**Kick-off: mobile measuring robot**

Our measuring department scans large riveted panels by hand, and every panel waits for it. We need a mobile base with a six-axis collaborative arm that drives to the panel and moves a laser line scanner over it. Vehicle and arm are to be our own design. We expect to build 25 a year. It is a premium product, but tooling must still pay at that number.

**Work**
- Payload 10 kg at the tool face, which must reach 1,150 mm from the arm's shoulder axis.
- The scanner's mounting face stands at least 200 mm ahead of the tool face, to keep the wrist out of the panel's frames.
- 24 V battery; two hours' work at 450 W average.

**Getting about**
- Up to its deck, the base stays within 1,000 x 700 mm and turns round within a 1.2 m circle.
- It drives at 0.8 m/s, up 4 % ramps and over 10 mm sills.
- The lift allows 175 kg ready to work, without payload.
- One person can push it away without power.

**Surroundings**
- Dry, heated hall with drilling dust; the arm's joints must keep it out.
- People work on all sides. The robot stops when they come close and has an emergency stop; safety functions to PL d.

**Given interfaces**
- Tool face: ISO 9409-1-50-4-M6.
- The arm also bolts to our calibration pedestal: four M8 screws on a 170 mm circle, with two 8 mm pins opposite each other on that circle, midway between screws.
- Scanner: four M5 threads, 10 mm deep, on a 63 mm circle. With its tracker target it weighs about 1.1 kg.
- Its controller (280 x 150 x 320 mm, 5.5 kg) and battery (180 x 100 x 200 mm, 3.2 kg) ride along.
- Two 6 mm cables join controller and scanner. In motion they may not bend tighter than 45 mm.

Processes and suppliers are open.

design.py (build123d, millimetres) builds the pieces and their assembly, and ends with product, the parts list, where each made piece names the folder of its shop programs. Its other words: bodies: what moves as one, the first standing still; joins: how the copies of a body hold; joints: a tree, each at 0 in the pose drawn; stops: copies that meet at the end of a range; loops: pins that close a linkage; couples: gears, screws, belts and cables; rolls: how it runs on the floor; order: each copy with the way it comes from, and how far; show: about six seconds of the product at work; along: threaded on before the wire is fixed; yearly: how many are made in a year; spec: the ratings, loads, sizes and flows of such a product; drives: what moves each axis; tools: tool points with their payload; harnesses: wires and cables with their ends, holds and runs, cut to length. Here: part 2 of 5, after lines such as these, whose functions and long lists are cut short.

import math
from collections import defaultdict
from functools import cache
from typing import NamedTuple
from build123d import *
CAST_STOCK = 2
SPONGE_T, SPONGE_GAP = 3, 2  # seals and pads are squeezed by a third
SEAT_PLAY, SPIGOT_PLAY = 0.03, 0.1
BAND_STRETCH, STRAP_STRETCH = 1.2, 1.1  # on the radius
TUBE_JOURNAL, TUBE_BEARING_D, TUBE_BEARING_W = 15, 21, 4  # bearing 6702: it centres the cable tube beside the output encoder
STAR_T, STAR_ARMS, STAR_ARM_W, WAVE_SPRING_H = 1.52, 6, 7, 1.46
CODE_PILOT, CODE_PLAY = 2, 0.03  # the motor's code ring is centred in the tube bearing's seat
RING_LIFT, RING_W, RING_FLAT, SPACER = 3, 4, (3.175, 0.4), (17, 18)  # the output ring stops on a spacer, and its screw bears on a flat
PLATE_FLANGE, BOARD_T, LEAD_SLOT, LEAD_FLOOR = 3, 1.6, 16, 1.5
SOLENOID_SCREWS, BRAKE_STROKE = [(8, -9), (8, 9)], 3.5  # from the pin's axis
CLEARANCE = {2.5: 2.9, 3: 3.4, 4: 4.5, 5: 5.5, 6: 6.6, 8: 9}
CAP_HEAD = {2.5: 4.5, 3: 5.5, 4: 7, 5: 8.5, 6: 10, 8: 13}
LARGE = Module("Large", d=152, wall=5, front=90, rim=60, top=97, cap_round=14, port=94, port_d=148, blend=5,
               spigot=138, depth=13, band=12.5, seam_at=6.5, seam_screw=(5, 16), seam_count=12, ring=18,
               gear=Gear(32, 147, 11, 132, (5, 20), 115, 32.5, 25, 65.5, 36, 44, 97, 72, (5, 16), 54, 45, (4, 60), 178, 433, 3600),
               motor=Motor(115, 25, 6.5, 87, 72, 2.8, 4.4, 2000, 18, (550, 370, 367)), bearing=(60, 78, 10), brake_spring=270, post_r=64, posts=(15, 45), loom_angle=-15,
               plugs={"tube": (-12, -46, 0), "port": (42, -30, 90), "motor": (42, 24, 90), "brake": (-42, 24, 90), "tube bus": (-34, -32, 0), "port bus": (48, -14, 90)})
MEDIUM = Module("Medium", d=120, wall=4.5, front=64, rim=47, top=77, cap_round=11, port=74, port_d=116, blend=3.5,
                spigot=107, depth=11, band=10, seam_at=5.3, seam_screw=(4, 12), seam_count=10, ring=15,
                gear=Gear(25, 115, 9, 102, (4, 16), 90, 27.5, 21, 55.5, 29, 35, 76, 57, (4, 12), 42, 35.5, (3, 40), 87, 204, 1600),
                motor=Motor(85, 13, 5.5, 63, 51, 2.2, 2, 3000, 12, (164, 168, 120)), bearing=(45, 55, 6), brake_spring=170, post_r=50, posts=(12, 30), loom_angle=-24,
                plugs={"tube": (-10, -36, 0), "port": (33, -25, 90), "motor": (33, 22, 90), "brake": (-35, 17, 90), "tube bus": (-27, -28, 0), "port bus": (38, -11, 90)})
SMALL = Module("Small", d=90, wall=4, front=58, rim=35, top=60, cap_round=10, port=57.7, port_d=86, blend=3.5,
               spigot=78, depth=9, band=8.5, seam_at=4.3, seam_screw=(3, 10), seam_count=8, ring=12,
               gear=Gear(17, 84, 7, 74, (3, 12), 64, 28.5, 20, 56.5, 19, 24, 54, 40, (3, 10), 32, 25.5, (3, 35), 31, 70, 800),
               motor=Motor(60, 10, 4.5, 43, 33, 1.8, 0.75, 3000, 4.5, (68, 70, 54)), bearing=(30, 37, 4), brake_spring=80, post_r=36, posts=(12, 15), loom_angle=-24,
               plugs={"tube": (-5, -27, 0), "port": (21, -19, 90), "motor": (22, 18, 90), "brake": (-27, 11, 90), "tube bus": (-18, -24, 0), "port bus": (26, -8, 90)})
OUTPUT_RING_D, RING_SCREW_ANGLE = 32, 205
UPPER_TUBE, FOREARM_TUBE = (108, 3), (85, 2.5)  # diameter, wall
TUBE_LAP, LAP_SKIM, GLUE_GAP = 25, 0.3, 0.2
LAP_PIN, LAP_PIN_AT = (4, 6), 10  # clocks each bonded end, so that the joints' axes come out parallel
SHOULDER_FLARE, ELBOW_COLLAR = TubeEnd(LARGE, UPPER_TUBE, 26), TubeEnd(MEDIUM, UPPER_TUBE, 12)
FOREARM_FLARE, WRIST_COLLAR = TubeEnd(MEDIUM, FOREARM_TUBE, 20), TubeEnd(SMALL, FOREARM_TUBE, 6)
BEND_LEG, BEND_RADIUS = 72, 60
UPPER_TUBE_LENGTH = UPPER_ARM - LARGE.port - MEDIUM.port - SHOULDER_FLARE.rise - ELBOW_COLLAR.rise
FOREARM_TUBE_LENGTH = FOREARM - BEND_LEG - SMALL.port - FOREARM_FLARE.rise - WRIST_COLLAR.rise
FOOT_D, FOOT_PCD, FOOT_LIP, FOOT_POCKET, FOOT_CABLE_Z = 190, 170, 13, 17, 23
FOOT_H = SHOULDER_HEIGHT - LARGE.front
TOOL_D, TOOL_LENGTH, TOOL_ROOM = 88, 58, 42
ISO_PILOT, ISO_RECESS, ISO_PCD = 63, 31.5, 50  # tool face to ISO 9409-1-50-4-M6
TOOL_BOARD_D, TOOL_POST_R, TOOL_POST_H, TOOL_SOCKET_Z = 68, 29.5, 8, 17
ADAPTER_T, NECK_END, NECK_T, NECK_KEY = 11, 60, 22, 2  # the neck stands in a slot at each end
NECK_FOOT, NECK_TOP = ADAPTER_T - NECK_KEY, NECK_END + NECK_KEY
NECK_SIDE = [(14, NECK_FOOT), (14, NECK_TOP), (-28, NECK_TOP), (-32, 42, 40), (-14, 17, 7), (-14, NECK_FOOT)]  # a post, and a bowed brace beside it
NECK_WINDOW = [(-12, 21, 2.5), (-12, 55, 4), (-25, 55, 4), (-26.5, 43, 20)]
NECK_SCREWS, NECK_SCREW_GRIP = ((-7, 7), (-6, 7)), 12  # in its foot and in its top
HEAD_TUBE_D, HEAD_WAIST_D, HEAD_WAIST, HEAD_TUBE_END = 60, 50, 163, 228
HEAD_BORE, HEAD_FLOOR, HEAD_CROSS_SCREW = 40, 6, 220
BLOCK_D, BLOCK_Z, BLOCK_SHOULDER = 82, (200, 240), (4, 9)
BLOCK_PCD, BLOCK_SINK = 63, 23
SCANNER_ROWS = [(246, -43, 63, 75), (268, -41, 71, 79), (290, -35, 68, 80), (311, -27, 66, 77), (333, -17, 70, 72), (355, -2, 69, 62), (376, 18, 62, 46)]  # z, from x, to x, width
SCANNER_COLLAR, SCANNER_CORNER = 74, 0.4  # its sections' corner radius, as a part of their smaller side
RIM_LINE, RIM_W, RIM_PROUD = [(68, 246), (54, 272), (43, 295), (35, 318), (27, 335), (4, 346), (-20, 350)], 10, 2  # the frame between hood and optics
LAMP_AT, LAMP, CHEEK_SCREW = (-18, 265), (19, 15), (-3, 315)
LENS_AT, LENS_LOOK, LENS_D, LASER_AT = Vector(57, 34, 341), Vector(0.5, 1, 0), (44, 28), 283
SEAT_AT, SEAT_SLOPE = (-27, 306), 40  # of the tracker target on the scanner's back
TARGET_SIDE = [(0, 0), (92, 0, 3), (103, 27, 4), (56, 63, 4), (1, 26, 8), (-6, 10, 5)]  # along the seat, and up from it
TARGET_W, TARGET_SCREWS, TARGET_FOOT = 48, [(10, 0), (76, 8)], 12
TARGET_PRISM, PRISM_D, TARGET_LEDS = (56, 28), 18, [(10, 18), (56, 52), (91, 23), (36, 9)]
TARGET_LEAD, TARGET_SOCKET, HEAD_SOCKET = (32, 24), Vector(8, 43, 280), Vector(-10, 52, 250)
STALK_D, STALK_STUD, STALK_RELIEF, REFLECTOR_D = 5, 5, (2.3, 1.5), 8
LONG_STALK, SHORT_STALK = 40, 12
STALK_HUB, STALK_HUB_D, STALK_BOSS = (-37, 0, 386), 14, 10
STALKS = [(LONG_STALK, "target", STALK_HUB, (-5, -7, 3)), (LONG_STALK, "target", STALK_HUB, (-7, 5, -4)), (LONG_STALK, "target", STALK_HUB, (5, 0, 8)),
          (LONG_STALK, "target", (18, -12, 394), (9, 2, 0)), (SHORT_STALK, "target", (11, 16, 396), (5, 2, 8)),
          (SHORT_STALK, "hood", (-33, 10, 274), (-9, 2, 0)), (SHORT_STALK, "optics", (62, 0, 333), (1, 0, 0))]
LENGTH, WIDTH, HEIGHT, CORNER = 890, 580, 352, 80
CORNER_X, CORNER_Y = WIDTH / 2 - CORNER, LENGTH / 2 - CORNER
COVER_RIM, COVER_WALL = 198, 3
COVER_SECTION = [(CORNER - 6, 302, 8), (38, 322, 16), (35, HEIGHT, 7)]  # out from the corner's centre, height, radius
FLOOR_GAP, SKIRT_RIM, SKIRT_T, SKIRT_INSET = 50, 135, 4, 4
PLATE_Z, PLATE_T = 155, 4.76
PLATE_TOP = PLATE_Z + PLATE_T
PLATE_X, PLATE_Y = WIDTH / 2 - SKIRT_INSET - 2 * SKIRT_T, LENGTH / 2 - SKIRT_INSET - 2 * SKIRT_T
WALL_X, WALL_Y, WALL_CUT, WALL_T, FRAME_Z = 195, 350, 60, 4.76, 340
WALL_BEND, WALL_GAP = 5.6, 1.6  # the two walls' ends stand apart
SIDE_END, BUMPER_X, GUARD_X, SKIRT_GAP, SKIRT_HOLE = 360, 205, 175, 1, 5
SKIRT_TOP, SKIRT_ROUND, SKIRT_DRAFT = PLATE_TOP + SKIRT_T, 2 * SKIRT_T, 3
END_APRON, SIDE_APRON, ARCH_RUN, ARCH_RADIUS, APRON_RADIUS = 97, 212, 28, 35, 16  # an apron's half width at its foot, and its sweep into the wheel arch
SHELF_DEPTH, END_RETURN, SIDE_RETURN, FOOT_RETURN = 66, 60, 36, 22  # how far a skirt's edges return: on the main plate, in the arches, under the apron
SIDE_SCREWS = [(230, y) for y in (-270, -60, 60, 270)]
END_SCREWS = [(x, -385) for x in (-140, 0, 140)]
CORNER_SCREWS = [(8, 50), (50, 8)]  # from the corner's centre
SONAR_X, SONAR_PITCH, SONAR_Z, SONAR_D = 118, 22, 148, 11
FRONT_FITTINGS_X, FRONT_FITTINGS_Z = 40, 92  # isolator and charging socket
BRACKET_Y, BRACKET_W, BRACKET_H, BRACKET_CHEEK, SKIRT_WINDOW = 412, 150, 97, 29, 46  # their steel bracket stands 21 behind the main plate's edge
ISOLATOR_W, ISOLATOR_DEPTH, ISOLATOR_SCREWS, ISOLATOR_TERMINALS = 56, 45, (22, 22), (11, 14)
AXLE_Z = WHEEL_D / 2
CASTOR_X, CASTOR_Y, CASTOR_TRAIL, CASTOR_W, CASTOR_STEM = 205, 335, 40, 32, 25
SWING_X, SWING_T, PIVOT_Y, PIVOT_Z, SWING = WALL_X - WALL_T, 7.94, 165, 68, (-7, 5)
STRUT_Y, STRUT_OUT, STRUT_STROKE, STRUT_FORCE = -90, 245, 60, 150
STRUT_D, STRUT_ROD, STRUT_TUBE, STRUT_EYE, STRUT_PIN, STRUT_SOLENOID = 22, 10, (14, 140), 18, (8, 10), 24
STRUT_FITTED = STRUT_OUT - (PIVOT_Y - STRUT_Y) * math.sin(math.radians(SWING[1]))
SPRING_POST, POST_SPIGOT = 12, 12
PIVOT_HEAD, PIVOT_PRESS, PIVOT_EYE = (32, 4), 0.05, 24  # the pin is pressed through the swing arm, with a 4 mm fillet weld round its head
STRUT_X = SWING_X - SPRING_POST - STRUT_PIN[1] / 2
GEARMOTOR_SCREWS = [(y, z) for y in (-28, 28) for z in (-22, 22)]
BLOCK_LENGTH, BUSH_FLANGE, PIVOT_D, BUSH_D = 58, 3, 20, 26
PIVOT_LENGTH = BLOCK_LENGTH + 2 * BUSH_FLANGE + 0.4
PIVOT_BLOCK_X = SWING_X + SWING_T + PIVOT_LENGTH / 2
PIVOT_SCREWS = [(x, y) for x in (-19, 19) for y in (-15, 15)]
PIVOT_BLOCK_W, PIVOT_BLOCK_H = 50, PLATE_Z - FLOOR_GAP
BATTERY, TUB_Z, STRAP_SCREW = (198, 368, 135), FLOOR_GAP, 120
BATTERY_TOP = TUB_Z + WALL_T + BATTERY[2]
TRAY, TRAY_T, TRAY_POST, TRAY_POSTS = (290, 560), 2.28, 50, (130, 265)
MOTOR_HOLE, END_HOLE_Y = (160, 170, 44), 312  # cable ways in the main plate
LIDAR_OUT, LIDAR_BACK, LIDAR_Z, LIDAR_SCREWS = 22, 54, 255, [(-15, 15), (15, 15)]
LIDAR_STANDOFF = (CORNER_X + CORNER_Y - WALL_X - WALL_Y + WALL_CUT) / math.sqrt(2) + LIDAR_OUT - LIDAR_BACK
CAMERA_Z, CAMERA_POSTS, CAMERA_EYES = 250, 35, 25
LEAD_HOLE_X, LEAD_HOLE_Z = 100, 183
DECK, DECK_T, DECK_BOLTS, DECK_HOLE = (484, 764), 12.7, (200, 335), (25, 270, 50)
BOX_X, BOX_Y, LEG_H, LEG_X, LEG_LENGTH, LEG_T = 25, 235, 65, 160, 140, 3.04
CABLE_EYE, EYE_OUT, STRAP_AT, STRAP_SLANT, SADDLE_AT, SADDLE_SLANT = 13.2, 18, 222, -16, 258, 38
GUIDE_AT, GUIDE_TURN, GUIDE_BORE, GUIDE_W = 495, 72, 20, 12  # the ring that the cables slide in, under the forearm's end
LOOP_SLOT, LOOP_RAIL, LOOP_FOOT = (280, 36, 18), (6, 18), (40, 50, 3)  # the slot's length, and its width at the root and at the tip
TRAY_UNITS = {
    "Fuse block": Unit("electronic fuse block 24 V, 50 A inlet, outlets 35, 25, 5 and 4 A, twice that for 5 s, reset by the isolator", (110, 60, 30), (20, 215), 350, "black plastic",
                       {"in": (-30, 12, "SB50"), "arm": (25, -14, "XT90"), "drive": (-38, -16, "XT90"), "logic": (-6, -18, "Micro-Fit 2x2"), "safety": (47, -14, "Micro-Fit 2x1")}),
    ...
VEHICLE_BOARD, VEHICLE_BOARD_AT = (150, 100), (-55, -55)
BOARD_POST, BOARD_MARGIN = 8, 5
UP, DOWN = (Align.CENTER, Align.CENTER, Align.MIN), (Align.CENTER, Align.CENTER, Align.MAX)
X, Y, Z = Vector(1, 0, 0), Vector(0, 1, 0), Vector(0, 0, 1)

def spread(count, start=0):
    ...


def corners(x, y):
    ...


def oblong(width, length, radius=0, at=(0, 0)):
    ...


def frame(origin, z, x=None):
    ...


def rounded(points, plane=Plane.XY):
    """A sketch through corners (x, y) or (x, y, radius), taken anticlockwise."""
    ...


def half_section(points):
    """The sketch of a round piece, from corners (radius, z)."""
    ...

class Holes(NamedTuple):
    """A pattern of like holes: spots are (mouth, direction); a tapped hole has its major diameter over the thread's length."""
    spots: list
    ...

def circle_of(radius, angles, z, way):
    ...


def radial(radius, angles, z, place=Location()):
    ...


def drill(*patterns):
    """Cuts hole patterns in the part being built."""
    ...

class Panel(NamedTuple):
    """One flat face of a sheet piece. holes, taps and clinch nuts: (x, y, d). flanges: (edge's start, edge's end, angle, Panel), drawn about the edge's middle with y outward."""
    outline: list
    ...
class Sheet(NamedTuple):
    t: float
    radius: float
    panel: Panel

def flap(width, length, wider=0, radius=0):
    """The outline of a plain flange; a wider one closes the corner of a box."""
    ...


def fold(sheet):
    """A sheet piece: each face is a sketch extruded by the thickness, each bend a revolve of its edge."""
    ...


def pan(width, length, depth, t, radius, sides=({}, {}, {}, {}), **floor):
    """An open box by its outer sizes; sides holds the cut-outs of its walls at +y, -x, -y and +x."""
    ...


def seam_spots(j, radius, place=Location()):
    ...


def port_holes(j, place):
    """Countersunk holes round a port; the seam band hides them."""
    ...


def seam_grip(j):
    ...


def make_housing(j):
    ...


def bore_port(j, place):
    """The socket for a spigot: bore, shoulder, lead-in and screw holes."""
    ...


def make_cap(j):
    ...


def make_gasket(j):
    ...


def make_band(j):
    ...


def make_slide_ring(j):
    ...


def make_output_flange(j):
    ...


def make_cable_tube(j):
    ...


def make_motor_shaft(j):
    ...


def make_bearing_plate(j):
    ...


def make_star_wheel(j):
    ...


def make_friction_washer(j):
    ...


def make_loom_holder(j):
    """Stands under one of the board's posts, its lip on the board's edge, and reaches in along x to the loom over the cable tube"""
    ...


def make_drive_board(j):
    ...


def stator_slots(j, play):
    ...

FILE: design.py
def make_stator(j):
    r, bore = j.motor.od / 2, j.motor.gap_d / 2
    with BuildPart() as stack:
        revolve(half_section([(bore, j.stack), (r, j.stack), (r, j.shoulder - 0.5), (r - 0.5, j.shoulder), (bore, j.shoulder)]), Axis.Z)
        extrude(stator_slots(j, 0), j.motor.stack, mode=Mode.SUBTRACT)
    return stack.part


def make_winding(j):
    with BuildPart() as winding:
        extrude(stator_slots(j, 0.1), j.motor.stack)
        with BuildSketch(Plane.XY.offset(j.stack - j.motor.overhang), Plane.XY.offset(j.shoulder)):
            Circle(j.shoulder_d / 2 - 1)
            Circle(j.motor.gap_d / 2 + 0.5, mode=Mode.SUBTRACT)
        extrude(amount=j.motor.overhang)
    return winding.part


def race(bore, d, z, width):
    with BuildPart() as ring:
        with BuildSketch(Plane.XY.offset(z)):
            Circle(d / 2)
            Circle(bore / 2, mode=Mode.SUBTRACT)
        extrude(amount=width)
        chamfer(ring.edges().filter_by(GeomType.CIRCLE), 0.3)
    return ring.part


def make_rotor(j):
    return race(j.motor.bore, j.motor.gap_d - 1.2, j.stack, j.motor.stack)


def make_inner_race(j):
    return race(j.journal, j.journal + 0.4 * (j.bearing_od - j.journal), j.plate + 1, j.bearing_w)


def make_outer_race(j):
    return race(j.journal + 0.4 * (j.bearing_od - j.journal) + 0.8, j.bearing_od, j.plate + 1, j.bearing_w)


def make_tube_inner_race():
    return race(TUBE_JOURNAL, TUBE_JOURNAL + 2.4, -TUBE_BEARING_W, TUBE_BEARING_W)


def make_tube_outer_race():
    return race(TUBE_BEARING_D - 2.8, TUBE_BEARING_D, -TUBE_BEARING_W, TUBE_BEARING_W)


def make_wave_spring(j):
    return race(j.journal + 0.3, j.journal + 0.4 * (j.bearing_od - j.journal), j.plate_top, WAVE_SPRING_H)


def make_motor_encoder_ring(j):
    d, top, bore, pilot, nose = j.gear.in_screw[0], j.board - 2.5, SPACER[0] / 2 + 0.75, (TUBE_BEARING_D - CODE_PLAY) / 2, j.shaft_end - CODE_PILOT
    well = j.gear.in_pcd / 2 + CAP_HEAD[d] / 2 + 0.5
    with BuildPart() as hub:
        revolve(half_section([(bore, nose), (pilot - 0.3, nose), (pilot, nose + 0.3), (pilot, j.shaft_end), (j.hub_r, j.shaft_end), (j.hub_r, top), (well, top),
                              (well, j.hub_seat), (bore, j.hub_seat)]), Axis.Z)
        drill(Holes(circle_of(j.gear.in_pcd / 2, spread(6), j.shaft_end, Z), d + 0.2, d))
    return hub.part


def ring_thread(j):
    return Holes(radial(OUTPUT_RING_D / 2, [RING_SCREW_ANGLE], j.ring_seat + RING_W / 2), 2, (OUTPUT_RING_D - TUBE_JOURNAL) / 2 + 0.1)


def make_output_encoder_ring(j):
    with BuildPart() as ring:
        add(race(TUBE_JOURNAL, OUTPUT_RING_D, j.ring_seat, RING_W))
        drill(ring_thread(j))
    return ring.part


def make_solenoid():
    with BuildPart() as solenoid:
        extrude(rounded([(4.5, 0), (9, 0), (9, 22), (-5.5, 22), (-5.5, 7), (4.5, 7)], Plane.XZ), 6, both=True)
        extrude(rounded(oblong(7, 24, 1, (8, 0))), 1.5)
        drill(Holes([(Vector(x, y, 1.5), -Z) for x, y in SOLENOID_SCREWS], CLEARANCE[2.5], 1.5), Holes([(Z * 22, -Z)], 3.6, 15))
    return solenoid.part


def make_brake_pin():
    """Drawn lifted, as under power; its spring drops it between the star wheel's arms."""
    top = 22 + BRAKE_STROKE
    with BuildPart() as pin:
        revolve(half_section([(0, 4.6), (2.5, 4.6), (2.5, 7), (1.75, 7), (1.75, top), (3.5, top), (3.5, top + 1.5), (0, top + 1.5)]), Axis.Z)
    return pin.part


# The made pieces of a joint, in its three sizes
def make_large_band():
    return make_band(LARGE)


def make_medium_band():
    return make_band(MEDIUM)


def make_small_band():
    return make_band(SMALL)


def make_large_bearing_plate():
    return make_bearing_plate(LARGE)


def make_medium_bearing_plate():
    return make_bearing_plate(MEDIUM)


def make_small_bearing_plate():
    return make_bearing_plate(SMALL)


def make_large_cable_tube():
    return make_cable_tube(LARGE)


def make_medium_cable_tube():
    return make_cable_tube(MEDIUM)


def make_small_cable_tube():
    return make_cable_tube(SMALL)


def make_large_cap():
    return make_cap(LARGE)


def make_medium_cap():
    return make_cap(MEDIUM)


def make_small_cap():
    return make_cap(SMALL)


def make_large_drive_board():
    return make_drive_board(LARGE)


def make_medium_drive_board():
    return make_drive_board(MEDIUM)


def make_small_drive_board():
    return make_drive_board(SMALL)


def make_large_friction_washer():
    return make_friction_washer(LARGE)


def make_medium_friction_washer():
    return make_friction_washer(MEDIUM)


def make_small_friction_washer():
    return make_friction_washer(SMALL)


def make_large_gasket():
    return make_gasket(LARGE)


def make_medium_gasket():
    return make_gasket(MEDIUM)


def make_small_gasket():
    return make_gasket(SMALL)


def make_large_housing():
    return make_housing(LARGE)


def make_medium_housing():
    return make_housing(MEDIUM)


def make_small_housing():
    return make_housing(SMALL)


def make_large_loom_holder():
    return make_loom_holder(LARGE)


def make_medium_loom_holder():
    return make_loom_holder(MEDIUM)


def make_small_loom_holder():
    return make_loom_holder(SMALL)


def make_large_motor_shaft():
    return make_motor_shaft(LARGE)


def make_medium_motor_shaft():
    return make_motor_shaft(MEDIUM)


def make_small_motor_shaft():
    return make_motor_shaft(SMALL)


def make_large_output_flange():
    return make_output_flange(LARGE)


def make_medium_output_flange():
    return make_output_flange(MEDIUM)


def make_small_output_flange():
    return make_output_flange(SMALL)


def make_large_slide_ring():
    return make_slide_ring(LARGE)


def make_medium_slide_ring():
    return make_slide_ring(MEDIUM)


def make_small_slide_ring():
    return make_slide_ring(SMALL)


def make_large_star_wheel():
    return make_star_wheel(LARGE)


def make_medium_star_wheel():
    return make_star_wheel(MEDIUM)


def make_small_star_wheel():
    return make_star_wheel(SMALL)


# ================================================================ links
FOOT_SECTION = [(73, 0), (FOOT_D / 2, 0), (FOOT_D / 2, FOOT_LIP), (LARGE.d / 2, FOOT_H - LARGE.depth - 2), (LARGE.port_d / 2, FOOT_H - LARGE.depth), (LARGE.port_d / 2, FOOT_H),
                (LARGE.spigot / 2 + 0.5, FOOT_H), (LARGE.spigot / 2, FOOT_H - 0.5), (LARGE.spigot / 2, FOOT_H - LARGE.depth), (66, FOOT_H - LARGE.depth), (66, 74), (73, 60)]
FOOT_BOLTS = Holes(circle_of(FOOT_PCD / 2, spread(4, 45), 0, Z), 8.5, FOOT_LIP)
FOOT_DOWELS = Holes(circle_of(FOOT_PCD / 2, (90, 270), 0, Z), 8.03, 10, reamed=True)
FOOT_PIN_HOLE, FOOT_PIN_SLOT = FOOT_DOWELS._replace(spots=FOOT_DOWELS.spots[:1]), 11  # one pin places the foot; the other, in a slot, only clocks it
FOOT_BUSH_X = -89
FOOT_CABLE = Holes([(Vector(FOOT_BUSH_X, 0, FOOT_CABLE_Z), X)], 14, 18)


def foot_pin_slot():
    return Pos(FOOT_DOWELS.spots[1][0]) * SlotOverall(FOOT_PIN_SLOT, FOOT_DOWELS.d, rotation=90)


def make_foot():
    slot = foot_pin_slot()
    with BuildPart() as foot:
        revolve(half_section(FOOT_SECTION), Axis.Z)
        with BuildSketch(Plane.XY.offset(FOOT_LIP)):
            with PolarLocations(FOOT_PCD / 2 + 10, 4, 45):
                SlotCenterToCenter(20, FOOT_POCKET)
        extrude(amount=FOOT_H, mode=Mode.SUBTRACT)
        with Locations((FOOT_BUSH_X - 5, 0, FOOT_LIP)):
            Box(10, FOOT_D / 2, FOOT_H, align=UP, mode=Mode.SUBTRACT)
        extrude(slot, FOOT_DOWELS.depth, mode=Mode.SUBTRACT)
        drill(FOOT_BOLTS, FOOT_PIN_HOLE, FOOT_CABLE, port_holes(LARGE, Pos(0, 0, FOOT_H)))
    return foot.part


def tube_end_section(end):
    j, (d, wall), rise = end
    spigot, lap, rim, low = (j.spigot - SPIGOT_PLAY) / 2, (d - GLUE_GAP) / 2 - wall + LAP_SKIM, j.port_d / 2 + 1, 0.3 - j.depth
    inner, top = j.spigot / 2 - seam_grip(j) - 1, rise + TUBE_LAP
    return [(inner, low), (spigot - 0.5, low), (spigot, low + 0.5), (spigot, 0), (rim, 0), (rim, 2.5), (d / 2, rise - 1), (d / 2, rise), (lap, rise),
            (lap, top - 1), (lap - 0.6, top), (lap - 2.5, top), (lap - 2.5, rise - 2), (inner, 0)]


def tube_end_holes(end):
    j, (d, wall), rise = end
    return [Holes(seam_spots(j, j.spigot / 2), j.seam_screw[0], seam_grip(j) + 1.5, thread=seam_grip(j) + 1.5),
            Holes(radial(d / 2 - wall + LAP_SKIM, [0], rise + LAP_PIN_AT), LAP_PIN[0] - 0.02, 4, reamed=True)]


def tube_end(end):
    with BuildPart() as ring:
        revolve(half_section(tube_end_section(end)), Axis.Z)
        drill(*tube_end_holes(end))
    return ring.part


def make_shoulder_flare():
    return tube_end(SHOULDER_FLARE)


def make_elbow_collar():
    return tube_end(ELBOW_COLLAR)


def make_forearm_flare():
    return tube_end(FOREARM_FLARE)


def make_wrist_collar():
    return tube_end(WRIST_COLLAR)


def link_tube_section(d, wall, length):
    """Both ends are faced and bored for their laps."""
    bore = d / 2 - wall
    near = [(bore, TUBE_LAP + 1), (bore + LAP_SKIM, TUBE_LAP + 0.5), (bore + LAP_SKIM, 0.5), (bore + LAP_SKIM + 0.5, 0), (d / 2, 0)]
    return near + [(r, length - z) for r, z in near[::-1]]


def link_tube_holes(d, wall, length):
    return Holes([spot for z in (LAP_PIN_AT, length - LAP_PIN_AT) for spot in radial(d / 2, [0], z)], LAP_PIN[0] + 0.1, wall)


def link_tube(d, wall, length):
    with BuildPart() as pipe:
        revolve(half_section(link_tube_section(d, wall, length)), Axis.Z)
        drill(link_tube_holes(d, wall, length))
    return pipe.part


def make_upper_tube():
    return link_tube(*UPPER_TUBE, UPPER_TUBE_LENGTH)


def make_forearm_tube():
    return link_tube(*FOREARM_TUBE, FOREARM_TUBE_LENGTH)


BEND_PORTS = (Pos(0, 0, BEND_LEG), Pos(BEND_LEG, 0, 0) * Rot(0, 90, 0))


def bend_body(d, past=0):
    """A quarter turn between two straight necks."""
    with BuildPart() as body:
        with BuildSketch(Plane.XY.offset(BEND_RADIUS)):
            Circle(d / 2)
        revolve(axis=Axis((BEND_RADIUS, 0, BEND_RADIUS), -Y), revolution_arc=90)
        for neck in body.faces().filter_by(GeomType.PLANE):
            extrude(neck, BEND_LEG - BEND_RADIUS + past)
    return body.part


def make_elbow_bend():
    with BuildPart() as bend:
        add(bend_body(MEDIUM.port_d))
        add(bend_body(MEDIUM.spigot - 2 * CAST_STOCK, 1), mode=Mode.SUBTRACT)
        for port in BEND_PORTS:
            bore_port(MEDIUM, port)
    return bend.part


TOOL_SECTION = [(SMALL.spigot / 2 + 0.5, 0), (SMALL.port_d / 2, 0), (SMALL.port_d / 2, SMALL.depth), (TOOL_D / 2, SMALL.depth), (TOOL_D / 2, 48), (TOOL_D / 2 - 3.5, 51.5),
                (ISO_PILOT / 2, 51.5), (ISO_PILOT / 2, TOOL_LENGTH - 0.5), (ISO_PILOT / 2 - 0.5, TOOL_LENGTH), (ISO_RECESS / 2 + 0.5, TOOL_LENGTH),
                (ISO_RECESS / 2, TOOL_LENGTH - 0.5), (ISO_RECESS / 2, TOOL_LENGTH - 6), (0, TOOL_LENGTH - 6), (0, TOOL_ROOM), (SMALL.spigot / 2 - 1.5, TOOL_ROOM),
                (SMALL.spigot / 2 - 1.5, SMALL.depth), (SMALL.spigot / 2, SMALL.depth), (SMALL.spigot / 2, 0.5)]
TOOL_THREADS = Holes(circle_of(ISO_PCD / 2, spread(4, 45), TOOL_LENGTH, -Z), 6, 13, thread=11)
TOOL_DOWEL = Holes(circle_of(ISO_PCD / 2, [90], TOOL_LENGTH, -Z), 6.01, 6, reamed=True)
TOOL_POST_ANGLES = spread(3, 30)
TOOL_POSTS = Holes(circle_of(TOOL_POST_R, TOOL_POST_ANGLES, TOOL_ROOM, Z), 3, 8.7, thread=7)
TOOL_SOCKET_SEAT = Holes(radial(TOOL_D / 2, [90], TOOL_SOCKET_Z), 13, 1)
TOOL_SOCKET = Holes(radial(TOOL_D / 2 - TOOL_SOCKET_SEAT.depth, [90], TOOL_SOCKET_Z), 8, 6, thread=6, fine_pitch=0.5)  # mounting thread of an M8 socket to IEC 61076-2-104
TOOL_PORT = Rot(180, 0, 0)


def make_tool_flange():
    with BuildPart() as flange:
        revolve(half_section(TOOL_SECTION), Axis.Z)
        drill(TOOL_THREADS, TOOL_DOWEL, TOOL_POSTS, TOOL_SOCKET_SEAT, TOOL_SOCKET, port_holes(SMALL, TOOL_PORT))
    return flange.part


def make_tool_board():
    with BuildPart() as board:
        Cylinder(TOOL_BOARD_D / 2, BOARD_T, align=UP)
        drill(Holes(circle_of(TOOL_POST_R, TOOL_POST_ANGLES, 0, Z), 3.2, BOARD_T))
    return board.part


def make_tool_socket():
    with BuildPart() as socket:
        revolve(half_section([(0, -6), (4, -6), (4, 0), (5.5, 0), (5.5, 2.5), (4, 2.5), (4, 7), (3, 7), (3, 3), (0, 3)]), Axis.Z)
    return socket.part


# ================================================================ head, in the frame of the tool face
ADAPTER_SECTION = [(0, -4), (ISO_RECESS / 2 - 0.52, -4), (ISO_RECESS / 2 - 0.02, -3.5), (ISO_RECESS / 2 - 0.02, 0), (ISO_PILOT / 2, 0), (ISO_PILOT / 2, ADAPTER_T - 0.5),
                   (ISO_PILOT / 2 - 0.5, ADAPTER_T), (0, ADAPTER_T)]
NECK_SLOT, NECK_WEB = NECK_T + SPIGOT_PLAY, HEAD_FLOOR - NECK_KEY
NECK_THREADS = [Holes([(Vector(x, 0, z), way) for x in row], 5, NECK_SCREW_GRIP + 5, thread=NECK_SCREW_GRIP + 2) for row, z, way in zip(NECK_SCREWS, (NECK_FOOT, NECK_TOP), (Z, -Z))]
ADAPTER_HOLES = [Holes(circle_of(ISO_PCD / 2, spread(4, 45), 0, Z), CLEARANCE[6], ADAPTER_T), Holes(circle_of(ISO_PCD / 2, [90], 0, Z), 5.97, ADAPTER_T, reamed=True),
                 Holes([(Vector(x, 0, -4), Z) for x in NECK_SCREWS[0]], CLEARANCE[5], NECK_FOOT + 4)]
ADAPTER_SINKS = ADAPTER_HOLES[2]._replace(d=CAP_HEAD[5] + 1, depth=NECK_FOOT + 4 - NECK_WEB)
HEAD_TUBE_SECTION = [(0, NECK_END), (HEAD_TUBE_D / 2 - 1, NECK_END), (HEAD_TUBE_D / 2, NECK_END + 1), (HEAD_TUBE_D / 2, HEAD_WAIST - 3), (HEAD_WAIST_D / 2, HEAD_WAIST + 5),
                     (HEAD_WAIST_D / 2, HEAD_TUBE_END - 0.8), (HEAD_WAIST_D / 2 - 0.8, HEAD_TUBE_END), (HEAD_BORE / 2, HEAD_TUBE_END), (HEAD_BORE / 2, NECK_END + HEAD_FLOOR),
                     (0, NECK_END + HEAD_FLOOR)]
HEAD_TUBE_HOLES = [Holes([(at, Z) for at, _ in NECK_THREADS[1].spots], CLEARANCE[5], NECK_WEB), Holes(radial(HEAD_WAIST_D / 2, spread(4), HEAD_CROSS_SCREW), 5, 6, thread=6)]
BLOCK_BORE = HEAD_WAIST_D + SPIGOT_PLAY
BLOCK_SECTION = [(0, HEAD_TUBE_END), (BLOCK_BORE / 2, HEAD_TUBE_END), (BLOCK_BORE / 2, BLOCK_Z[0] + 0.5), (BLOCK_BORE / 2 + 0.5, BLOCK_Z[0]), (BLOCK_D / 2 - BLOCK_SHOULDER[0], BLOCK_Z[0]),
                 (BLOCK_D / 2, BLOCK_Z[0] + BLOCK_SHOULDER[1]), (BLOCK_D / 2, BLOCK_Z[1] - 1), (BLOCK_D / 2 - 1, BLOCK_Z[1]), (0, BLOCK_Z[1])]
BLOCK_HOLES = [Holes(circle_of(BLOCK_PCD / 2, spread(4, 45), BLOCK_Z[0], Z), CLEARANCE[5], BLOCK_Z[1] - BLOCK_Z[0]),
               Holes(radial(BLOCK_D / 2, spread(4), HEAD_CROSS_SCREW), CLEARANCE[5], (BLOCK_D - BLOCK_BORE) / 2 + 1, sink=11.6)]
BLOCK_SINKS = BLOCK_HOLES[0]._replace(d=CAP_HEAD[5] + 0.5, depth=BLOCK_SINK)
SEAT = frame((SEAT_AT[0], 0, SEAT_AT[1]), -X, Z) * Rot(0, SEAT_SLOPE, 0)
TARGET_PLANE = Plane(SEAT * Plane.XZ.location)
SCANNER_THREADS = Holes(circle_of(BLOCK_PCD / 2, spread(4, 45), BLOCK_Z[1], Z), 5, 10)
SEAT_THREADS = Holes([((SEAT * Pos(x, y)).position, -Plane(SEAT).z_dir) for x, y in TARGET_SCREWS], 4, 10)


def make_head_adapter():
    with BuildPart() as adapter:
        revolve(half_section(ADAPTER_SECTION), Axis.Z)
        with Locations((0, 0, NECK_FOOT)):
            Box(ISO_PILOT, NECK_SLOT, NECK_KEY, align=UP, mode=Mode.SUBTRACT)
        drill(*ADAPTER_HOLES, ADAPTER_SINKS)
    return adapter.part


def make_head_neck():
    with BuildPart() as neck:
        extrude(rounded(NECK_SIDE, Plane.XZ), NECK_T / 2, both=True)
        extrude(rounded(NECK_WINDOW, Plane.XZ), NECK_T, both=True, mode=Mode.SUBTRACT)
        drill(*NECK_THREADS)
    return neck.part


def make_head_tube():
    with BuildPart() as stem:
        revolve(half_section(HEAD_TUBE_SECTION), Axis.Z)
        with Locations((0, 0, NECK_END)):
            Box(HEAD_TUBE_D + 2, NECK_SLOT, NECK_KEY, align=UP, mode=Mode.SUBTRACT)
        drill(*HEAD_TUBE_HOLES)
    return stem.part


def make_head_block():
    with BuildPart() as block:
        revolve(half_section(BLOCK_SECTION), Axis.Z)
        drill(*BLOCK_HOLES, BLOCK_SINKS)
    return block.part


def stalk_section(length):
    """A rod with an M3 stud, and its relief, on each end."""
    neck, width = STALK_RELIEF[0] / 2, STALK_RELIEF[1]
    root = [(0, -STALK_STUD), (1.1, -STALK_STUD), (1.5, 0.4 - STALK_STUD), (1.5, -width), (neck, -width), (neck, 0), (STALK_D / 2, 0)]
    return root + [(r, length - z) for r, z in root[::-1]]


def stalk(length):
    with BuildPart() as rod:
        revolve(half_section(stalk_section(length)), Axis.Z)
    return rod.part


def make_long_stalk():
    return stalk(LONG_STALK)


def make_short_stalk():
    return stalk(SHORT_STALK)


def stalk_seat(foot, way):
    return frame(foot, way) * Pos(0, 0, STALK_BOSS)


def stalk_threads(unit):
    return Holes([(stalk_seat(foot, way).position, -Vector(way).normalized()) for _, on, foot, way in STALKS if on == unit], 3, STALK_STUD + 1.5)


def stalk_bosses(unit):
    with BuildPart() as bosses:
        with Locations(*[frame(mouth, -way) for mouth, way in stalk_threads(unit).spots]):
            Cylinder(STALK_D / 2 + 1, STALK_BOSS - 4, align=DOWN)
    return bosses.part


@cache
def scanner_skin(proud=0):
    """The scanner's body, lofted through rounded sections and cut off at the target's seat."""
    with BuildPart() as skin:
        for z, x0, x1, width in SCANNER_ROWS:
            with BuildSketch(Plane.XY.offset(z)), Locations(((x0 + x1) / 2, 0)):
                RectangleRounded(x1 - x0 + 2 * proud, width + 2 * proud, SCANNER_CORNER * min(x1 - x0, width) + proud)
        loft()
        split(bisect_by=Plane(SEAT), keep=Keep.BOTTOM)
    return skin.part


def past_rim(offset):
    """All that lies on the optics' side of a curve which runs offset from the rim's line."""
    middle = Edge.make_spline([Vector(p) for p in RIM_LINE])
    curve = [middle.position_at(k / 12) + middle.tangent_at(k / 12).cross(Z) * offset for k in range(13)]
    first, last = curve[0] - middle.tangent_at(0) * 40, curve[-1] + middle.tangent_at(1) * 40
    with BuildPart() as room:
        with BuildSketch(Plane.XZ):
            with BuildLine():
                Spline(*curve)
                Polyline(curve[-1], last, (last.X, 400), (120, 400), (120, first.Y), first, curve[0])
            make_face()
        extrude(amount=BLOCK_D, both=True)
    return room.part


@cache
def lamp_window(play=0):
    with BuildPart() as window:
        with BuildSketch(Plane.XZ.offset(12 - play)), Locations(LAMP_AT):
            Ellipse(LAMP[0] + play, LAMP[1] + play, rotation=-20)
        extrude(amount=BLOCK_D)
    return window.part


def make_line_scanner():
    """The hood, with the collar that the head block carries."""
    with BuildPart() as hood:
        add(scanner_skin())
        add(past_rim(-RIM_W / 2), mode=Mode.SUBTRACT)
        with Locations((0, 0, BLOCK_Z[1])):
            Cylinder(SCANNER_COLLAR / 2, SCANNER_ROWS[0][0] - BLOCK_Z[1] + 1, align=UP)
        add(lamp_window(SPIGOT_PLAY), mode=Mode.SUBTRACT)
        with Locations(*[frame(Vector(CHEEK_SCREW[0], 0, CHEEK_SCREW[1]) + way * 38, way) for way in (Y, -Y)]):  # screws of the shell
            Cylinder(3.5, 8, align=DOWN)
            Cylinder(1.3, 2, align=DOWN, mode=Mode.SUBTRACT)
        with Locations(frame(TARGET_SOCKET, Y)):  # socket for the tracker target, and the gland of the head's cables
            Cylinder(5.5, 8, align=DOWN)
        with Locations(HEAD_SOCKET - Y * 10):
            Box(18, 38, 18, align=UP)
        add(stalk_bosses("hood"))
        drill(stalk_threads("hood"), SCANNER_THREADS, SEAT_THREADS._replace(spots=SEAT_THREADS.spots[:1]))
    return hood.part


def make_scanner_rim():
    with BuildPart() as rim:
        add(scanner_skin(RIM_PROUD))
        add(past_rim(SPIGOT_PLAY - RIM_W / 2), mode=Mode.INTERSECT)
        add(past_rim(RIM_W / 2 - SPIGOT_PLAY), mode=Mode.SUBTRACT)
    return rim.part


def make_scanner_optics():
    with BuildPart() as optics:
        add(scanner_skin())
        add(past_rim(RIM_W / 2), mode=Mode.INTERSECT)
        for side in (1, -1):  # a camera in an oval barrel on each cheek
            at, look = (Vector(v.X, side * v.Y, v.Z) for v in (LENS_AT, LENS_LOOK))
            with BuildSketch(Plane(at, Z, look)):
                Ellipse(LENS_D[0] / 2, LENS_D[1] / 2)
            extrude(amount=-14)
            with BuildSketch(Plane(at, Z, look)):
                Ellipse(LENS_D[0] / 2 - 4, LENS_D[1] / 2 - 4)
            extrude(amount=3, both=True, mode=Mode.SUBTRACT)
        extrude(rounded(oblong(30, 18, 6, (0, LASER_AT)), Plane.YZ.offset(63)), 20, mode=Mode.SUBTRACT)  # the laser's window
        add(stalk_bosses("optics"))
        drill(stalk_threads("optics"), SEAT_THREADS._replace(spots=SEAT_THREADS.spots[1:]))
    return optics.part


def make_scanner_lamp():
    with BuildPart() as lamp:
        add(scanner_skin(RIM_PROUD))
        add(lamp_window(), mode=Mode.INTERSECT)
    return lamp.part

def make_tracker_target():
    with BuildPart() as target:
        extrude(rounded(TARGET_SIDE, TARGET_PLANE), TARGET_W / 2, both=True)
        fillet([edge for face in target.faces().filter_by(Axis.Y) for edge in face.edges()], 2.5)
        side, back = TARGET_PLANE.offset(TARGET_W / 2), Plane(min(target.faces().filter_by(GeomType.PLANE), key=lambda face: face.normal_at().X))
        for face, prism, leds in ((side, TARGET_PRISM, TARGET_LEDS), (back, (0, 0), corners(14, 14))):  # the prism gives the place, its LEDs the attitude
            with Locations(face.location * Pos(*prism)):
                Cylinder(PRISM_D / 2 + 2, 2, align=UP)
                Cone(0, PRISM_D / 2, PRISM_D / 2, align=DOWN, mode=Mode.SUBTRACT)
                Cylinder(PRISM_D / 2, 2, align=UP, mode=Mode.SUBTRACT)
            with Locations(*[face.location * Pos(*led) for led in leds]):
                Cone(2, 1.2, 1.5, align=UP)
        with Locations(STALK_HUB):
            Sphere(STALK_HUB_D / 2)
        add(stalk_bosses("target"))
        wells = [(at - way * TARGET_FOOT, -way) for at, way in SEAT_THREADS.spots]
        drill(stalk_threads("target"), Holes([(at, -way) for at, way in wells], CLEARANCE[4], TARGET_FOOT), Holes(wells, CAP_HEAD[4] + 1, 60))
    return target.part


REFLECTOR_THREAD = Holes([(Z * 0, Z)], 3, STALK_STUD + 1)


def make_reflector():
    with BuildPart() as ball:
        Cylinder(STALK_D / 2, REFLECTOR_D / 2, align=UP)
        with Locations((0, 0, REFLECTOR_D / 2)):
            Sphere(REFLECTOR_D / 2, arc_size1=-60, align=None)
        drill(REFLECTOR_THREAD)
    return ball.part


def eye_frame(d, slant):
    return Rot(slant, 0, 0) * Pos(d / 2 + EYE_OUT, 0, 0)


def cable_carrier(d, slant, wrap):
    """An eye that grips the head's cables, on a strap round a tube of diameter d or on an adhesive foot. It opens at two hooked lips."""
    width, eye, r = 8 if wrap else 16, eye_frame(d, slant), CABLE_EYE / 2
    with BuildPart() as carrier:
        with Locations(eye):
            Box(EYE_OUT + 4, 16, width, align=(Align.MAX, Align.CENTER, Align.CENTER))
            Cylinder(r + 4, width)
            Box(r + 9, 7, width, align=(Align.MIN, Align.CENTER, Align.CENTER))
            Cylinder(r, 2 * width, mode=Mode.SUBTRACT)
        slit = [(-1, 1), (5.9, 1), (3.9, -1.4), (10, -1.4), (10, -1), (4.8, -1), (6.8, 1.4), (-1, 1.4)]
        extrude(rounded([(r + x, y) for x, y in slit], Plane(eye)), width, both=True, mode=Mode.SUBTRACT)
        if wrap:
            Cylinder(d / 2 + 1.5, 5)
        Cylinder(d / 2 + (-STRAP_STRETCH if wrap else 0.02), 40, mode=Mode.SUBTRACT)
    return carrier.part


def make_cable_strap():
    return cable_carrier(UPPER_TUBE[0], STRAP_SLANT, wrap=True)


def make_cable_saddle():
    return cable_carrier(FOREARM_TUBE[0], SADDLE_SLANT, wrap=False)


def make_cable_guide():
    d = FOREARM_TUBE[0]
    with BuildPart() as guide:
        with Locations(eye_frame(d, 0)):
            Torus((GUIDE_BORE + GUIDE_W) / 2, GUIDE_W / 2)
        with Locations((d / 2, 0, 0)):
            Box(5, 24, 20)
        Cylinder(d / 2 + 0.02, 40, mode=Mode.SUBTRACT)
    return guide.part


def make_loop_guide():
    """A slotted arm on a bonded foot. It keeps the service loop flat, and lets it close and spring open again."""
    r, (length, root, tip), (rail, width), (along, across, t) = FOREARM_TUBE[0] / 2, LOOP_SLOT, LOOP_RAIL, LOOP_FOOT

    def outline(out):
        near, far = (r + t + 1 - out, root / 2 + out, 8 + out), (r + t + length + out, tip / 2 + out, 8 + out)
        return rounded([(near[0], -near[1], near[2]), (far[0], -far[1], far[2]), far, near])

    with BuildPart() as guide:
        extrude(outline(rail), width / 2, both=True)
        extrude(outline(0), width, both=True, mode=Mode.SUBTRACT)
        fillet([edge for face in guide.faces().filter_by(Axis.Z) for edge in face.edges()], 2.5)
        with BuildSketch():
            Circle(r + t)
            Rectangle(2 * r, across, align=(Align.MIN, Align.CENTER), mode=Mode.INTERSECT)
        extrude(amount=along / 2, both=True)
        Cylinder(r + 0.02, 2 * along, mode=Mode.SUBTRACT)
    return guide.part


def make_head_strap():
    return cable_carrier(HEAD_TUBE_D, 0, wrap=True)


# ================================================================ vehicle
def paired(points):
    """Each place and its twin half a turn round the vehicle."""
    return [(side * x, side * y, *rest) for side in (1, -1) for x, y, *rest in points]


def mirrored(points):
    """Each place and its twin on the vehicle's other side."""
    return [(side * x, *rest) for side in (1, -1) for x, *rest in points]


def sized(points, d):
    return [(x, y, d) for x, y in points]


def cover_body(inset=0, rim=COVER_RIM):
    """The top cover's form, or the room inside it: one section run along the sides and turned round the corners."""
    band, band_z, _ = COVER_SECTION[0]
    outer = [Vector(CORNER + (CORNER - band) * (COVER_RIM - rim) / (band_z - COVER_RIM), rim), *(Vector(p[:2]) for p in COVER_SECTION), Vector(0, HEIGHT)]
    inward = [Z.cross(b - a).normalized() for a, b in zip(outer, outer[1:])]
    side = [p + (a + b) * inset / (1 + a.dot(b)) for p, a, b in zip(outer[1:], inward, inward[1:])]
    radii = [radius - inset * turn for (*_, radius), turn in zip(COVER_SECTION, (1, -1, 1))]
    section = [(0, rim), (outer[0].X - inset, rim), *((p.X, p.Y, radius) for p, radius in zip(side, radii)), (0, HEIGHT - inset)]
    with BuildPart() as body:
        with Locations((0, 0, rim)):
            Box(2 * CORNER_X, 2 * CORNER_Y, HEIGHT - inset - rim, align=UP)
        for (x, y), out, run in zip(corners(CORNER_X, CORNER_Y), (X, Y, -X, -Y), (2 * CORNER_Y, 2 * CORNER_X) * 2):
            sketch = rounded(section, Plane((x, y, 0), out, out.cross(Z)))
            extrude(sketch, run, dir=out.cross(Z))
            revolve(sketch, Axis((x, y, 0), Z), 90)
    return body.part


COVER_HOLES = [(x, y, 26) for x, y in corners(*DECK_BOLTS)] + [DECK_HOLE]
CAMERA_WINDOWS = Holes([(Vector(x, LENGTH / 2, CAMERA_Z), -Y) for x in (-CAMERA_EYES, CAMERA_EYES)], 25, 10)


def make_top_cover():
    with BuildPart() as cover:
        add(cover_body())
        add(cover_body(COVER_WALL, COVER_RIM - 1), mode=Mode.SUBTRACT)
        drill(CAMERA_WINDOWS, *[Holes([(Vector(x, y, HEIGHT), -Z)], d, 2 * COVER_WALL) for x, y, d in COVER_HOLES])
    return cover.part


class Skirt(NamedTuple):
    """A formed shell, seen from outside: x to the right, y up from the floor, its face at z = 0."""
    left: float
    right: float
    apron: float
    arch_return: float
    screws: list  # along the shelf, and behind the face
    eyes: list = ()
    windows: list = ()

    def holes(self):
        eyes = [Holes([(Vector(x, SONAR_Z), -Z) for x in self.eyes], SONAR_D + 0.4, SKIRT_T + 1)] if self.eyes else []
        return [Holes([(Vector(x, SKIRT_TOP, -depth), -Y) for x, depth in self.screws], SKIRT_HOLE, SKIRT_T + 1), *eyes]


END_FACE, SIDE_FACE = LENGTH / 2 - SKIRT_INSET, WIDTH / 2 - SKIRT_INSET
SIDE_SKIRT = Skirt(-SIDE_END, SIDE_END, SIDE_APRON, SIDE_RETURN, [(y, SIDE_FACE - x) for x, y in SIDE_SCREWS])
REAR_SKIRT = Skirt(-BUMPER_X, GUARD_X, END_APRON, END_RETURN, [(x, END_FACE + y) for x, y in END_SCREWS],
                   [side * SONAR_X + eye * SONAR_PITCH / 2 for side in (1, -1) for eye in (1, -1)])
FRONT_SKIRT = REAR_SKIRT._replace(windows=mirrored([(FRONT_FITTINGS_X, FRONT_FITTINGS_Z)]))


def skirt_outline(skirt, depth, inset, past):
    """Rim and apron at a depth behind the face. The shelf is level, so the shell is drawn off upward and the lower edges have twice the draft."""
    slope = math.tan(math.radians(SKIRT_DRAFT))
    rim, low = SKIRT_RIM + inset - 2 * slope * depth, FLOOR_GAP + inset + 2 * slope * (FOOT_RETURN - depth)
    foot = skirt.apron + (slope * depth - inset) * math.tan(math.atan2(rim - low, ARCH_RUN) / 2)
    arch = [(foot, low, APRON_RADIUS - inset + slope * depth), (foot + ARCH_RUN, rim, ARCH_RADIUS + inset - slope * depth)]
    left, right, top = skirt.left - past, skirt.right + past, SKIRT_TOP - inset
    return rounded([(left, top), (left, rim), *((-x, y, r) for x, y, r in arch[::-1]), *arch, (right, rim), (right, top)], Plane.XY.offset(-depth))


def skirt_body(skirt, inset=0, depth=SHELF_DEPTH, past=0):
    """A skirt's form, or the room inside it, which runs on past its open ends."""
    with BuildPart() as body:
        loft([skirt_outline(skirt, z, inset, past) for z in (inset, depth)], ruled=True)
        edges = body.faces().sort_by(Axis.Z)[-1].edges().sort_by(Axis.X)
        fillet(edges[1:-1], SKIRT_ROUND - inset)
    return body.part


def formed_skirt(skirt):
    with BuildPart() as shell:
        add(skirt_body(skirt))
        add(skirt_body(skirt, SKIRT_T, SHELF_DEPTH + 1, 1), mode=Mode.SUBTRACT)
        for below, depth in ((PLATE_Z, skirt.arch_return), (FLOOR_GAP + 2 * SKIRT_T, FOOT_RETURN)):  # trimmed clear of castors, wheels and pivots
            with Locations((0, below, -depth)):
                Box(LENGTH, HEIGHT, SHELF_DEPTH, align=(Align.CENTER, Align.MAX, Align.MAX), mode=Mode.SUBTRACT)
        for at in skirt.windows:
            extrude(rounded(oblong(SKIRT_WINDOW, SKIRT_WINDOW, 8, at)), -SKIRT_T, mode=Mode.SUBTRACT)
        drill(*skirt.holes())
    return shell.part


def make_side_skirt():
    return formed_skirt(SIDE_SKIRT)


def make_rear_skirt():
    return formed_skirt(REAR_SKIRT)


def make_front_skirt():
    return formed_skirt(FRONT_SKIRT)


def corner_piece(along_x, along_y, ribs):
    """The rim round one corner, about the corner's centre; it runs back along both sides to meet the skirts."""
    r, low = CORNER - SKIRT_INSET, SKIRT_RIM - PLATE_TOP
    with BuildPart() as corner:
        extrude(rounded([(-along_x, -along_y), (r, -along_y), (r, r, r), (-along_x, r)], Plane.XY.offset(low)), SKIRT_T - low)
        fillet([e for e in corner.faces().sort_by(Axis.Z)[-1].edges() if max(e.center().X, e.center().Y) > r / 2], 2 * SKIRT_T)
        extrude(rounded([(-along_x, -along_y), (r - SKIRT_T, -along_y), (r - SKIRT_T, r - SKIRT_T, r - SKIRT_T), (-along_x, r - SKIRT_T)], Plane.XY.offset(low)), -low, mode=Mode.SUBTRACT)
        if ribs:
            with Locations((0, 0, low)), PolarLocations(r, ribs, 9, 90):
                Box(4, 4, -low - SKIRT_T - 1, align=UP)
        drill(Holes([(Vector(x, y, SKIRT_T), -Z) for x, y in CORNER_SCREWS], CLEARANCE[4], SKIRT_T))
    return corner.part


def make_corner_bumper():
    return corner_piece(CORNER_X - BUMPER_X - SKIRT_GAP, CORNER_Y - SIDE_END - SKIRT_GAP, 0)


def make_scanner_guard():
    return corner_piece(CORNER_Y - SIDE_END - SKIRT_GAP, CORNER_X - GUARD_X - SKIRT_GAP, 5)


# The chassis
MAIN_PLATE = Sheet(PLATE_T, 0, Panel(
    oblong(2 * PLATE_X, 2 * PLATE_Y, PLATE_X - CORNER_X),
    holes=sized(corners(CASTOR_X, CASTOR_Y), 12.5) + mirrored([MOTOR_HOLE]),
    taps=sized(paired(SIDE_SCREWS + END_SCREWS) + [p for x, y in CORNER_SCREWS for p in corners(CORNER_X + x, CORNER_Y + y)], 4)
    + sized(corners(*TRAY_POSTS) + paired([(STRAP_SCREW, 0)]), 5),
    windows=[oblong(BATTERY[0] + 4, BATTERY[1] + 4, 3), oblong(150, 44, 10, (0, END_HOLE_Y)), oblong(150, 44, 10, (0, -END_HOLE_Y))]
    + [oblong(STRUT_D + 4, STRUT_D + STRUT_SOLENOID + 10, 8, at) for at in mirrored([(STRUT_X, STRUT_Y + STRUT_SOLENOID / 2)])]))
PIVOT_SINKS = Holes([(Vector(x, y, PLATE_T), -Z) for x, y in mirrored([(PIVOT_BLOCK_X + x, PIVOT_Y + y) for x, y in PIVOT_SCREWS])], CLEARANCE[6], PLATE_T, sink=2.24 * 6 + 0.2)
TOP_FRAME = Sheet(PLATE_T, 0, Panel(oblong(2 * DECK_BOLTS[0] + 44, 2 * DECK_BOLTS[1] + 56, 22), holes=sized(corners(*DECK_BOLTS), 16.2), windows=[oblong(340, 620, 30)]))
BATTERY_TUB = pan(BATTERY[0] + 16, BATTERY[1] + 16, PLATE_Z - TUB_Z, WALL_T, WALL_BEND)


def frame_wall():
    radius, h = WALL_BEND, FRAME_Z - PLATE_TOP
    middle, back = PLATE_TOP + h / 2, (radius + WALL_T) * math.tan(math.radians(22.5))
    cut, end = WALL_CUT * math.sqrt(2) - 2 * back, WALL_X - WALL_CUT - back

    def corner(up):
        last = Panel(flap(h, end - WALL_GAP / 2), holes=[(up * (CAMERA_Z - middle), end - CAMERA_POSTS, CLEARANCE[4]), (up * (LEAD_HOLE_Z - middle), end - LEAD_HOLE_X, 22),
                                                         (up * (CAMERA_Z - middle), end - 65, 22)])
        return Panel(flap(h, cut), windows=[oblong(56, 42, 5, (up * (LIDAR_Z - middle), cut / 2))], flanges=[((h / 2, cut), (-h / 2, cut), 45, last)])

    a, b, c, d = corners(WALL_Y - WALL_CUT - back, h / 2)
    posts = [(y, PIVOT_Z + STRUT_FITTED - middle, POST_SPIGOT + 0.2) for y in (-STRUT_Y, STRUT_Y)]  # one wall serves both sides
    return Sheet(WALL_T, radius, Panel([a, b, c, d], holes=[(0, LEAD_HOLE_Z - middle, 22), *posts], windows=[oblong(110, 80, 12, (x, 22)) for x in (-180, 0, 180)],
                                       flanges=[(b, c, 45, corner(1)), (d, a, 45, corner(-1))]))


def channel(t, radius, width, length, sides, **floor):
    """A face with a flange on each of its edges at -x and +x; sides: (angle, Panel)."""
    a, b, c, d = corners(width / 2, length / 2)
    return Sheet(t, radius, Panel([a, b, c, d], flanges=[(b, c, *sides[0]), (d, a, *sides[-1])], **floor))


def battery_strap():
    t, radius, width, half = 1.52, 1.6, 50, BATTERY[0] / 2 + 2
    leg = BATTERY_TOP + 2 * SPONGE_GAP - PLATE_TOP - 2 * radius - t
    foot = Panel(flap(width, 26, radius=4), holes=[(0, STRAP_SCREW - half - 2 * radius - t, CLEARANCE[5])])
    return channel(t, radius, 2 * half, width, [(-90, Panel(flap(width, leg), flanges=[((width / 2, leg), (-width / 2, leg), 90, foot)]))])


def unit_screws(unit):
    reach, across = unit.size[1] / 2 + 7, unit.size[0] / 2 - 10
    return corners(across, reach) if unit.grams > 600 else [(0, reach), (0, -reach)]


def board_screws(size):
    return corners(size[0] / 2 - BOARD_MARGIN, size[1] / 2 - BOARD_MARGIN) + [(0, 0)]


def mounting_nuts(units, board, at):
    return [(u.at[0] + x, u.at[1] + y, 4) for u in units.values() for x, y in unit_screws(u)] + [(at[0] + x, at[1] + y, 3) for x, y in board_screws(board)]


FRAME_WALL, BATTERY_STRAP = frame_wall(), battery_strap()
SCANNER_BRACKET = channel(LEG_T, 4, 60, 70, [(90, Panel(flap(70, LIDAR_STANDOFF - LEG_T - 4)))], holes=sized(LIDAR_SCREWS, CLEARANCE[5]) + [(0, -12, 26)])
BRACKET_Z = PLATE_Z - BRACKET_H / 2
POWER_BRACKET = channel(LEG_T, 4, BRACKET_W, BRACKET_H, [(90, Panel(flap(BRACKET_H, BRACKET_CHEEK)))],
                        holes=mirrored([(FRONT_FITTINGS_X, FRONT_FITTINGS_Z - BRACKET_Z, 22.3)])
                        + [(FRONT_FITTINGS_X + x, FRONT_FITTINGS_Z - BRACKET_Z + z, CLEARANCE[4]) for x, z in corners(*ISOLATOR_SCREWS)])
ELECTRONICS_TRAY = channel(TRAY_T, 2.5, *TRAY, [(-90, Panel(flap(TRAY[1], 12, radius=3)))], holes=sized(corners(*TRAY_POSTS), CLEARANCE[5]),
                           nuts=mounting_nuts(TRAY_UNITS, VEHICLE_BOARD, VEHICLE_BOARD_AT))
# The swing arm is drawn about the axle, x forward. Its horn meets the main plate at full bump.
PIVOT_RISE, HORN_Y, BUMP = PIVOT_Z - AXLE_Z, -40, math.radians(-SWING[0])
HORN = PIVOT_RISE + (PLATE_Z - PIVOT_Z - (PIVOT_Y - HORN_Y) * math.sin(BUMP)) / math.cos(BUMP)
SWING_ARM = Sheet(SWING_T, 0, Panel(
    [(-40, -34, 10), (40, -34, 10), (PIVOT_Y + PIVOT_EYE, PIVOT_RISE - PIVOT_EYE, 12), (PIVOT_Y + PIVOT_EYE, PIVOT_RISE + PIVOT_EYE, 12), (0, HORN - HORN_Y * math.tan(BUMP), 10), (HORN_Y, HORN, 10),
     (STRUT_Y - 16, PIVOT_RISE + 14, 10), (STRUT_Y - 16, PIVOT_RISE - 14, 10)],
    holes=[(0, 0, 40.3), (STRUT_Y, PIVOT_RISE, POST_SPIGOT + 0.2), *sized(GEARMOTOR_SCREWS, CLEARANCE[6])]))
PIVOT_SEAT = Holes([(Vector(PIVOT_Y, PIVOT_RISE, 0), Z)], PIVOT_D, SWING_T, reamed=True)
PIVOT_MOUTHS = Holes([*PIVOT_SEAT.spots, (Vector(PIVOT_Y, PIVOT_RISE, SWING_T), -Z)], PIVOT_D, 1, sink=PIVOT_D + 1)
COVER_SEAT = HEIGHT - FRAME_Z - COVER_WALL - SPONGE_GAP  # the deck bears on the posts; sponge pads hold the cover up against it
DECK_POST_SECTION = [(0, 0), (7.5, 0), (8, 0.5), (8, PLATE_T), (18, PLATE_T), (18, COVER_SEAT), (12, COVER_SEAT),
                     (12, HEIGHT - FRAME_Z - 0.5), (11.5, HEIGHT - FRAME_Z), (0, HEIGHT - FRAME_Z)]
DECK_POST_THREAD = Holes([(Z * (HEIGHT - FRAME_Z), -Z)], 8, HEIGHT - FRAME_Z, thread=HEIGHT - FRAME_Z)


def welded_pin_section(d, spigot, length, t):
    return [(0, -t), (spigot / 2 - 1, -t), (spigot / 2, 1 - t), (spigot / 2, 0), (d / 2, 0), (d / 2, length - 0.6), (d / 2 - 0.6, length), (0, length)]


def pivot_pin_section():
    """Head, press seat and journal; z runs outward from the swing arm's outer face."""
    head, back, seat, journal = PIVOT_HEAD[0] / 2, -SWING_T - PIVOT_HEAD[1], (PIVOT_D + PIVOT_PRESS) / 2, (PIVOT_D - 0.05) / 2
    return [(0, back), (head - 0.3, back), (head, back + 0.3), (head, -SWING_T), (seat, -SWING_T), (seat, -0.6), (journal, 0), (journal, PIVOT_LENGTH - 0.6),
            (journal - 0.6, PIVOT_LENGTH), (0, PIVOT_LENGTH)]


PIVOT_PIN_SECTION, PIVOT_PIN_THREAD = pivot_pin_section(), Holes([(Z * PIVOT_LENGTH, -Z)], 8, 21, thread=17)
SPRING_POST_SECTION = welded_pin_section(STRUT_EYE, POST_SPIGOT, SPRING_POST, WALL_T)
SPRING_POST_THREAD = Holes([(Z * SPRING_POST, -Z)], 6, SPRING_POST + WALL_T, thread=SPRING_POST + WALL_T)
PIVOT_BLOCK_OUTLINE = [(-PIVOT_BLOCK_W / 2, 0, 1), (-PIVOT_BLOCK_W / 2, -PIVOT_BLOCK_H, 12), (PIVOT_BLOCK_W / 2, -PIVOT_BLOCK_H, 12), (PIVOT_BLOCK_W / 2, 0, 1)]
PIVOT_BLOCK_HOLES = Holes([(Vector(x, y, 0), -Z) for x, y in PIVOT_SCREWS], 6, 18, thread=14)
PIVOT_BORE = Holes([(Vector(BLOCK_LENGTH / 2, 0, PIVOT_Z - PLATE_Z), -X)], BUSH_D, BLOCK_LENGTH, sink=BUSH_D + 0.8, reamed=True)


def make_main_plate():
    with BuildPart() as plate:
        add(fold(MAIN_PLATE))
        drill(PIVOT_SINKS)
    return plate.part


def make_top_frame():
    return fold(TOP_FRAME)


def make_battery_tub():
    return fold(BATTERY_TUB)


def make_frame_wall():
    return fold(FRAME_WALL)


def make_battery_strap():
    return fold(BATTERY_STRAP)


def make_scanner_bracket():
    return fold(SCANNER_BRACKET)


def make_electronics_tray():
    return fold(ELECTRONICS_TRAY)


def make_power_bracket():
    return fold(POWER_BRACKET)


def make_swing_arm():
    with BuildPart() as arm:
        add(fold(SWING_ARM))
        drill(PIVOT_SEAT, PIVOT_MOUTHS)
    return arm.part


def make_deck_post():
    with BuildPart() as post:
        revolve(half_section(DECK_POST_SECTION), Axis.Z)
        drill(DECK_POST_THREAD)
    return post.part


def make_pivot_pin():
    with BuildPart() as pin:
        revolve(half_section(PIVOT_PIN_SECTION), Axis.Z)
        drill(PIVOT_PIN_THREAD)
    return pin.part


def make_spring_post():
    with BuildPart() as post:
        revolve(half_section(SPRING_POST_SECTION), Axis.Z)
        drill(SPRING_POST_THREAD)
    return post.part


def make_pivot_block():
    with BuildPart() as block:
        extrude(rounded(PIVOT_BLOCK_OUTLINE, Plane.YZ), BLOCK_LENGTH / 2, both=True)
        drill(PIVOT_BLOCK_HOLES, PIVOT_BORE)
    return block.part


def make_pivot_bush():
    with BuildPart() as bush:
        revolve(half_section([(PIVOT_D / 2, -17), (BUSH_D / 2 - 0.5, -17), (BUSH_D / 2 + 0.025, -16), (BUSH_D / 2 + 0.025, 0), (16, 0), (16, BUSH_FLANGE), (PIVOT_D / 2, BUSH_FLANGE)]), Axis.Z)
    return bush.part
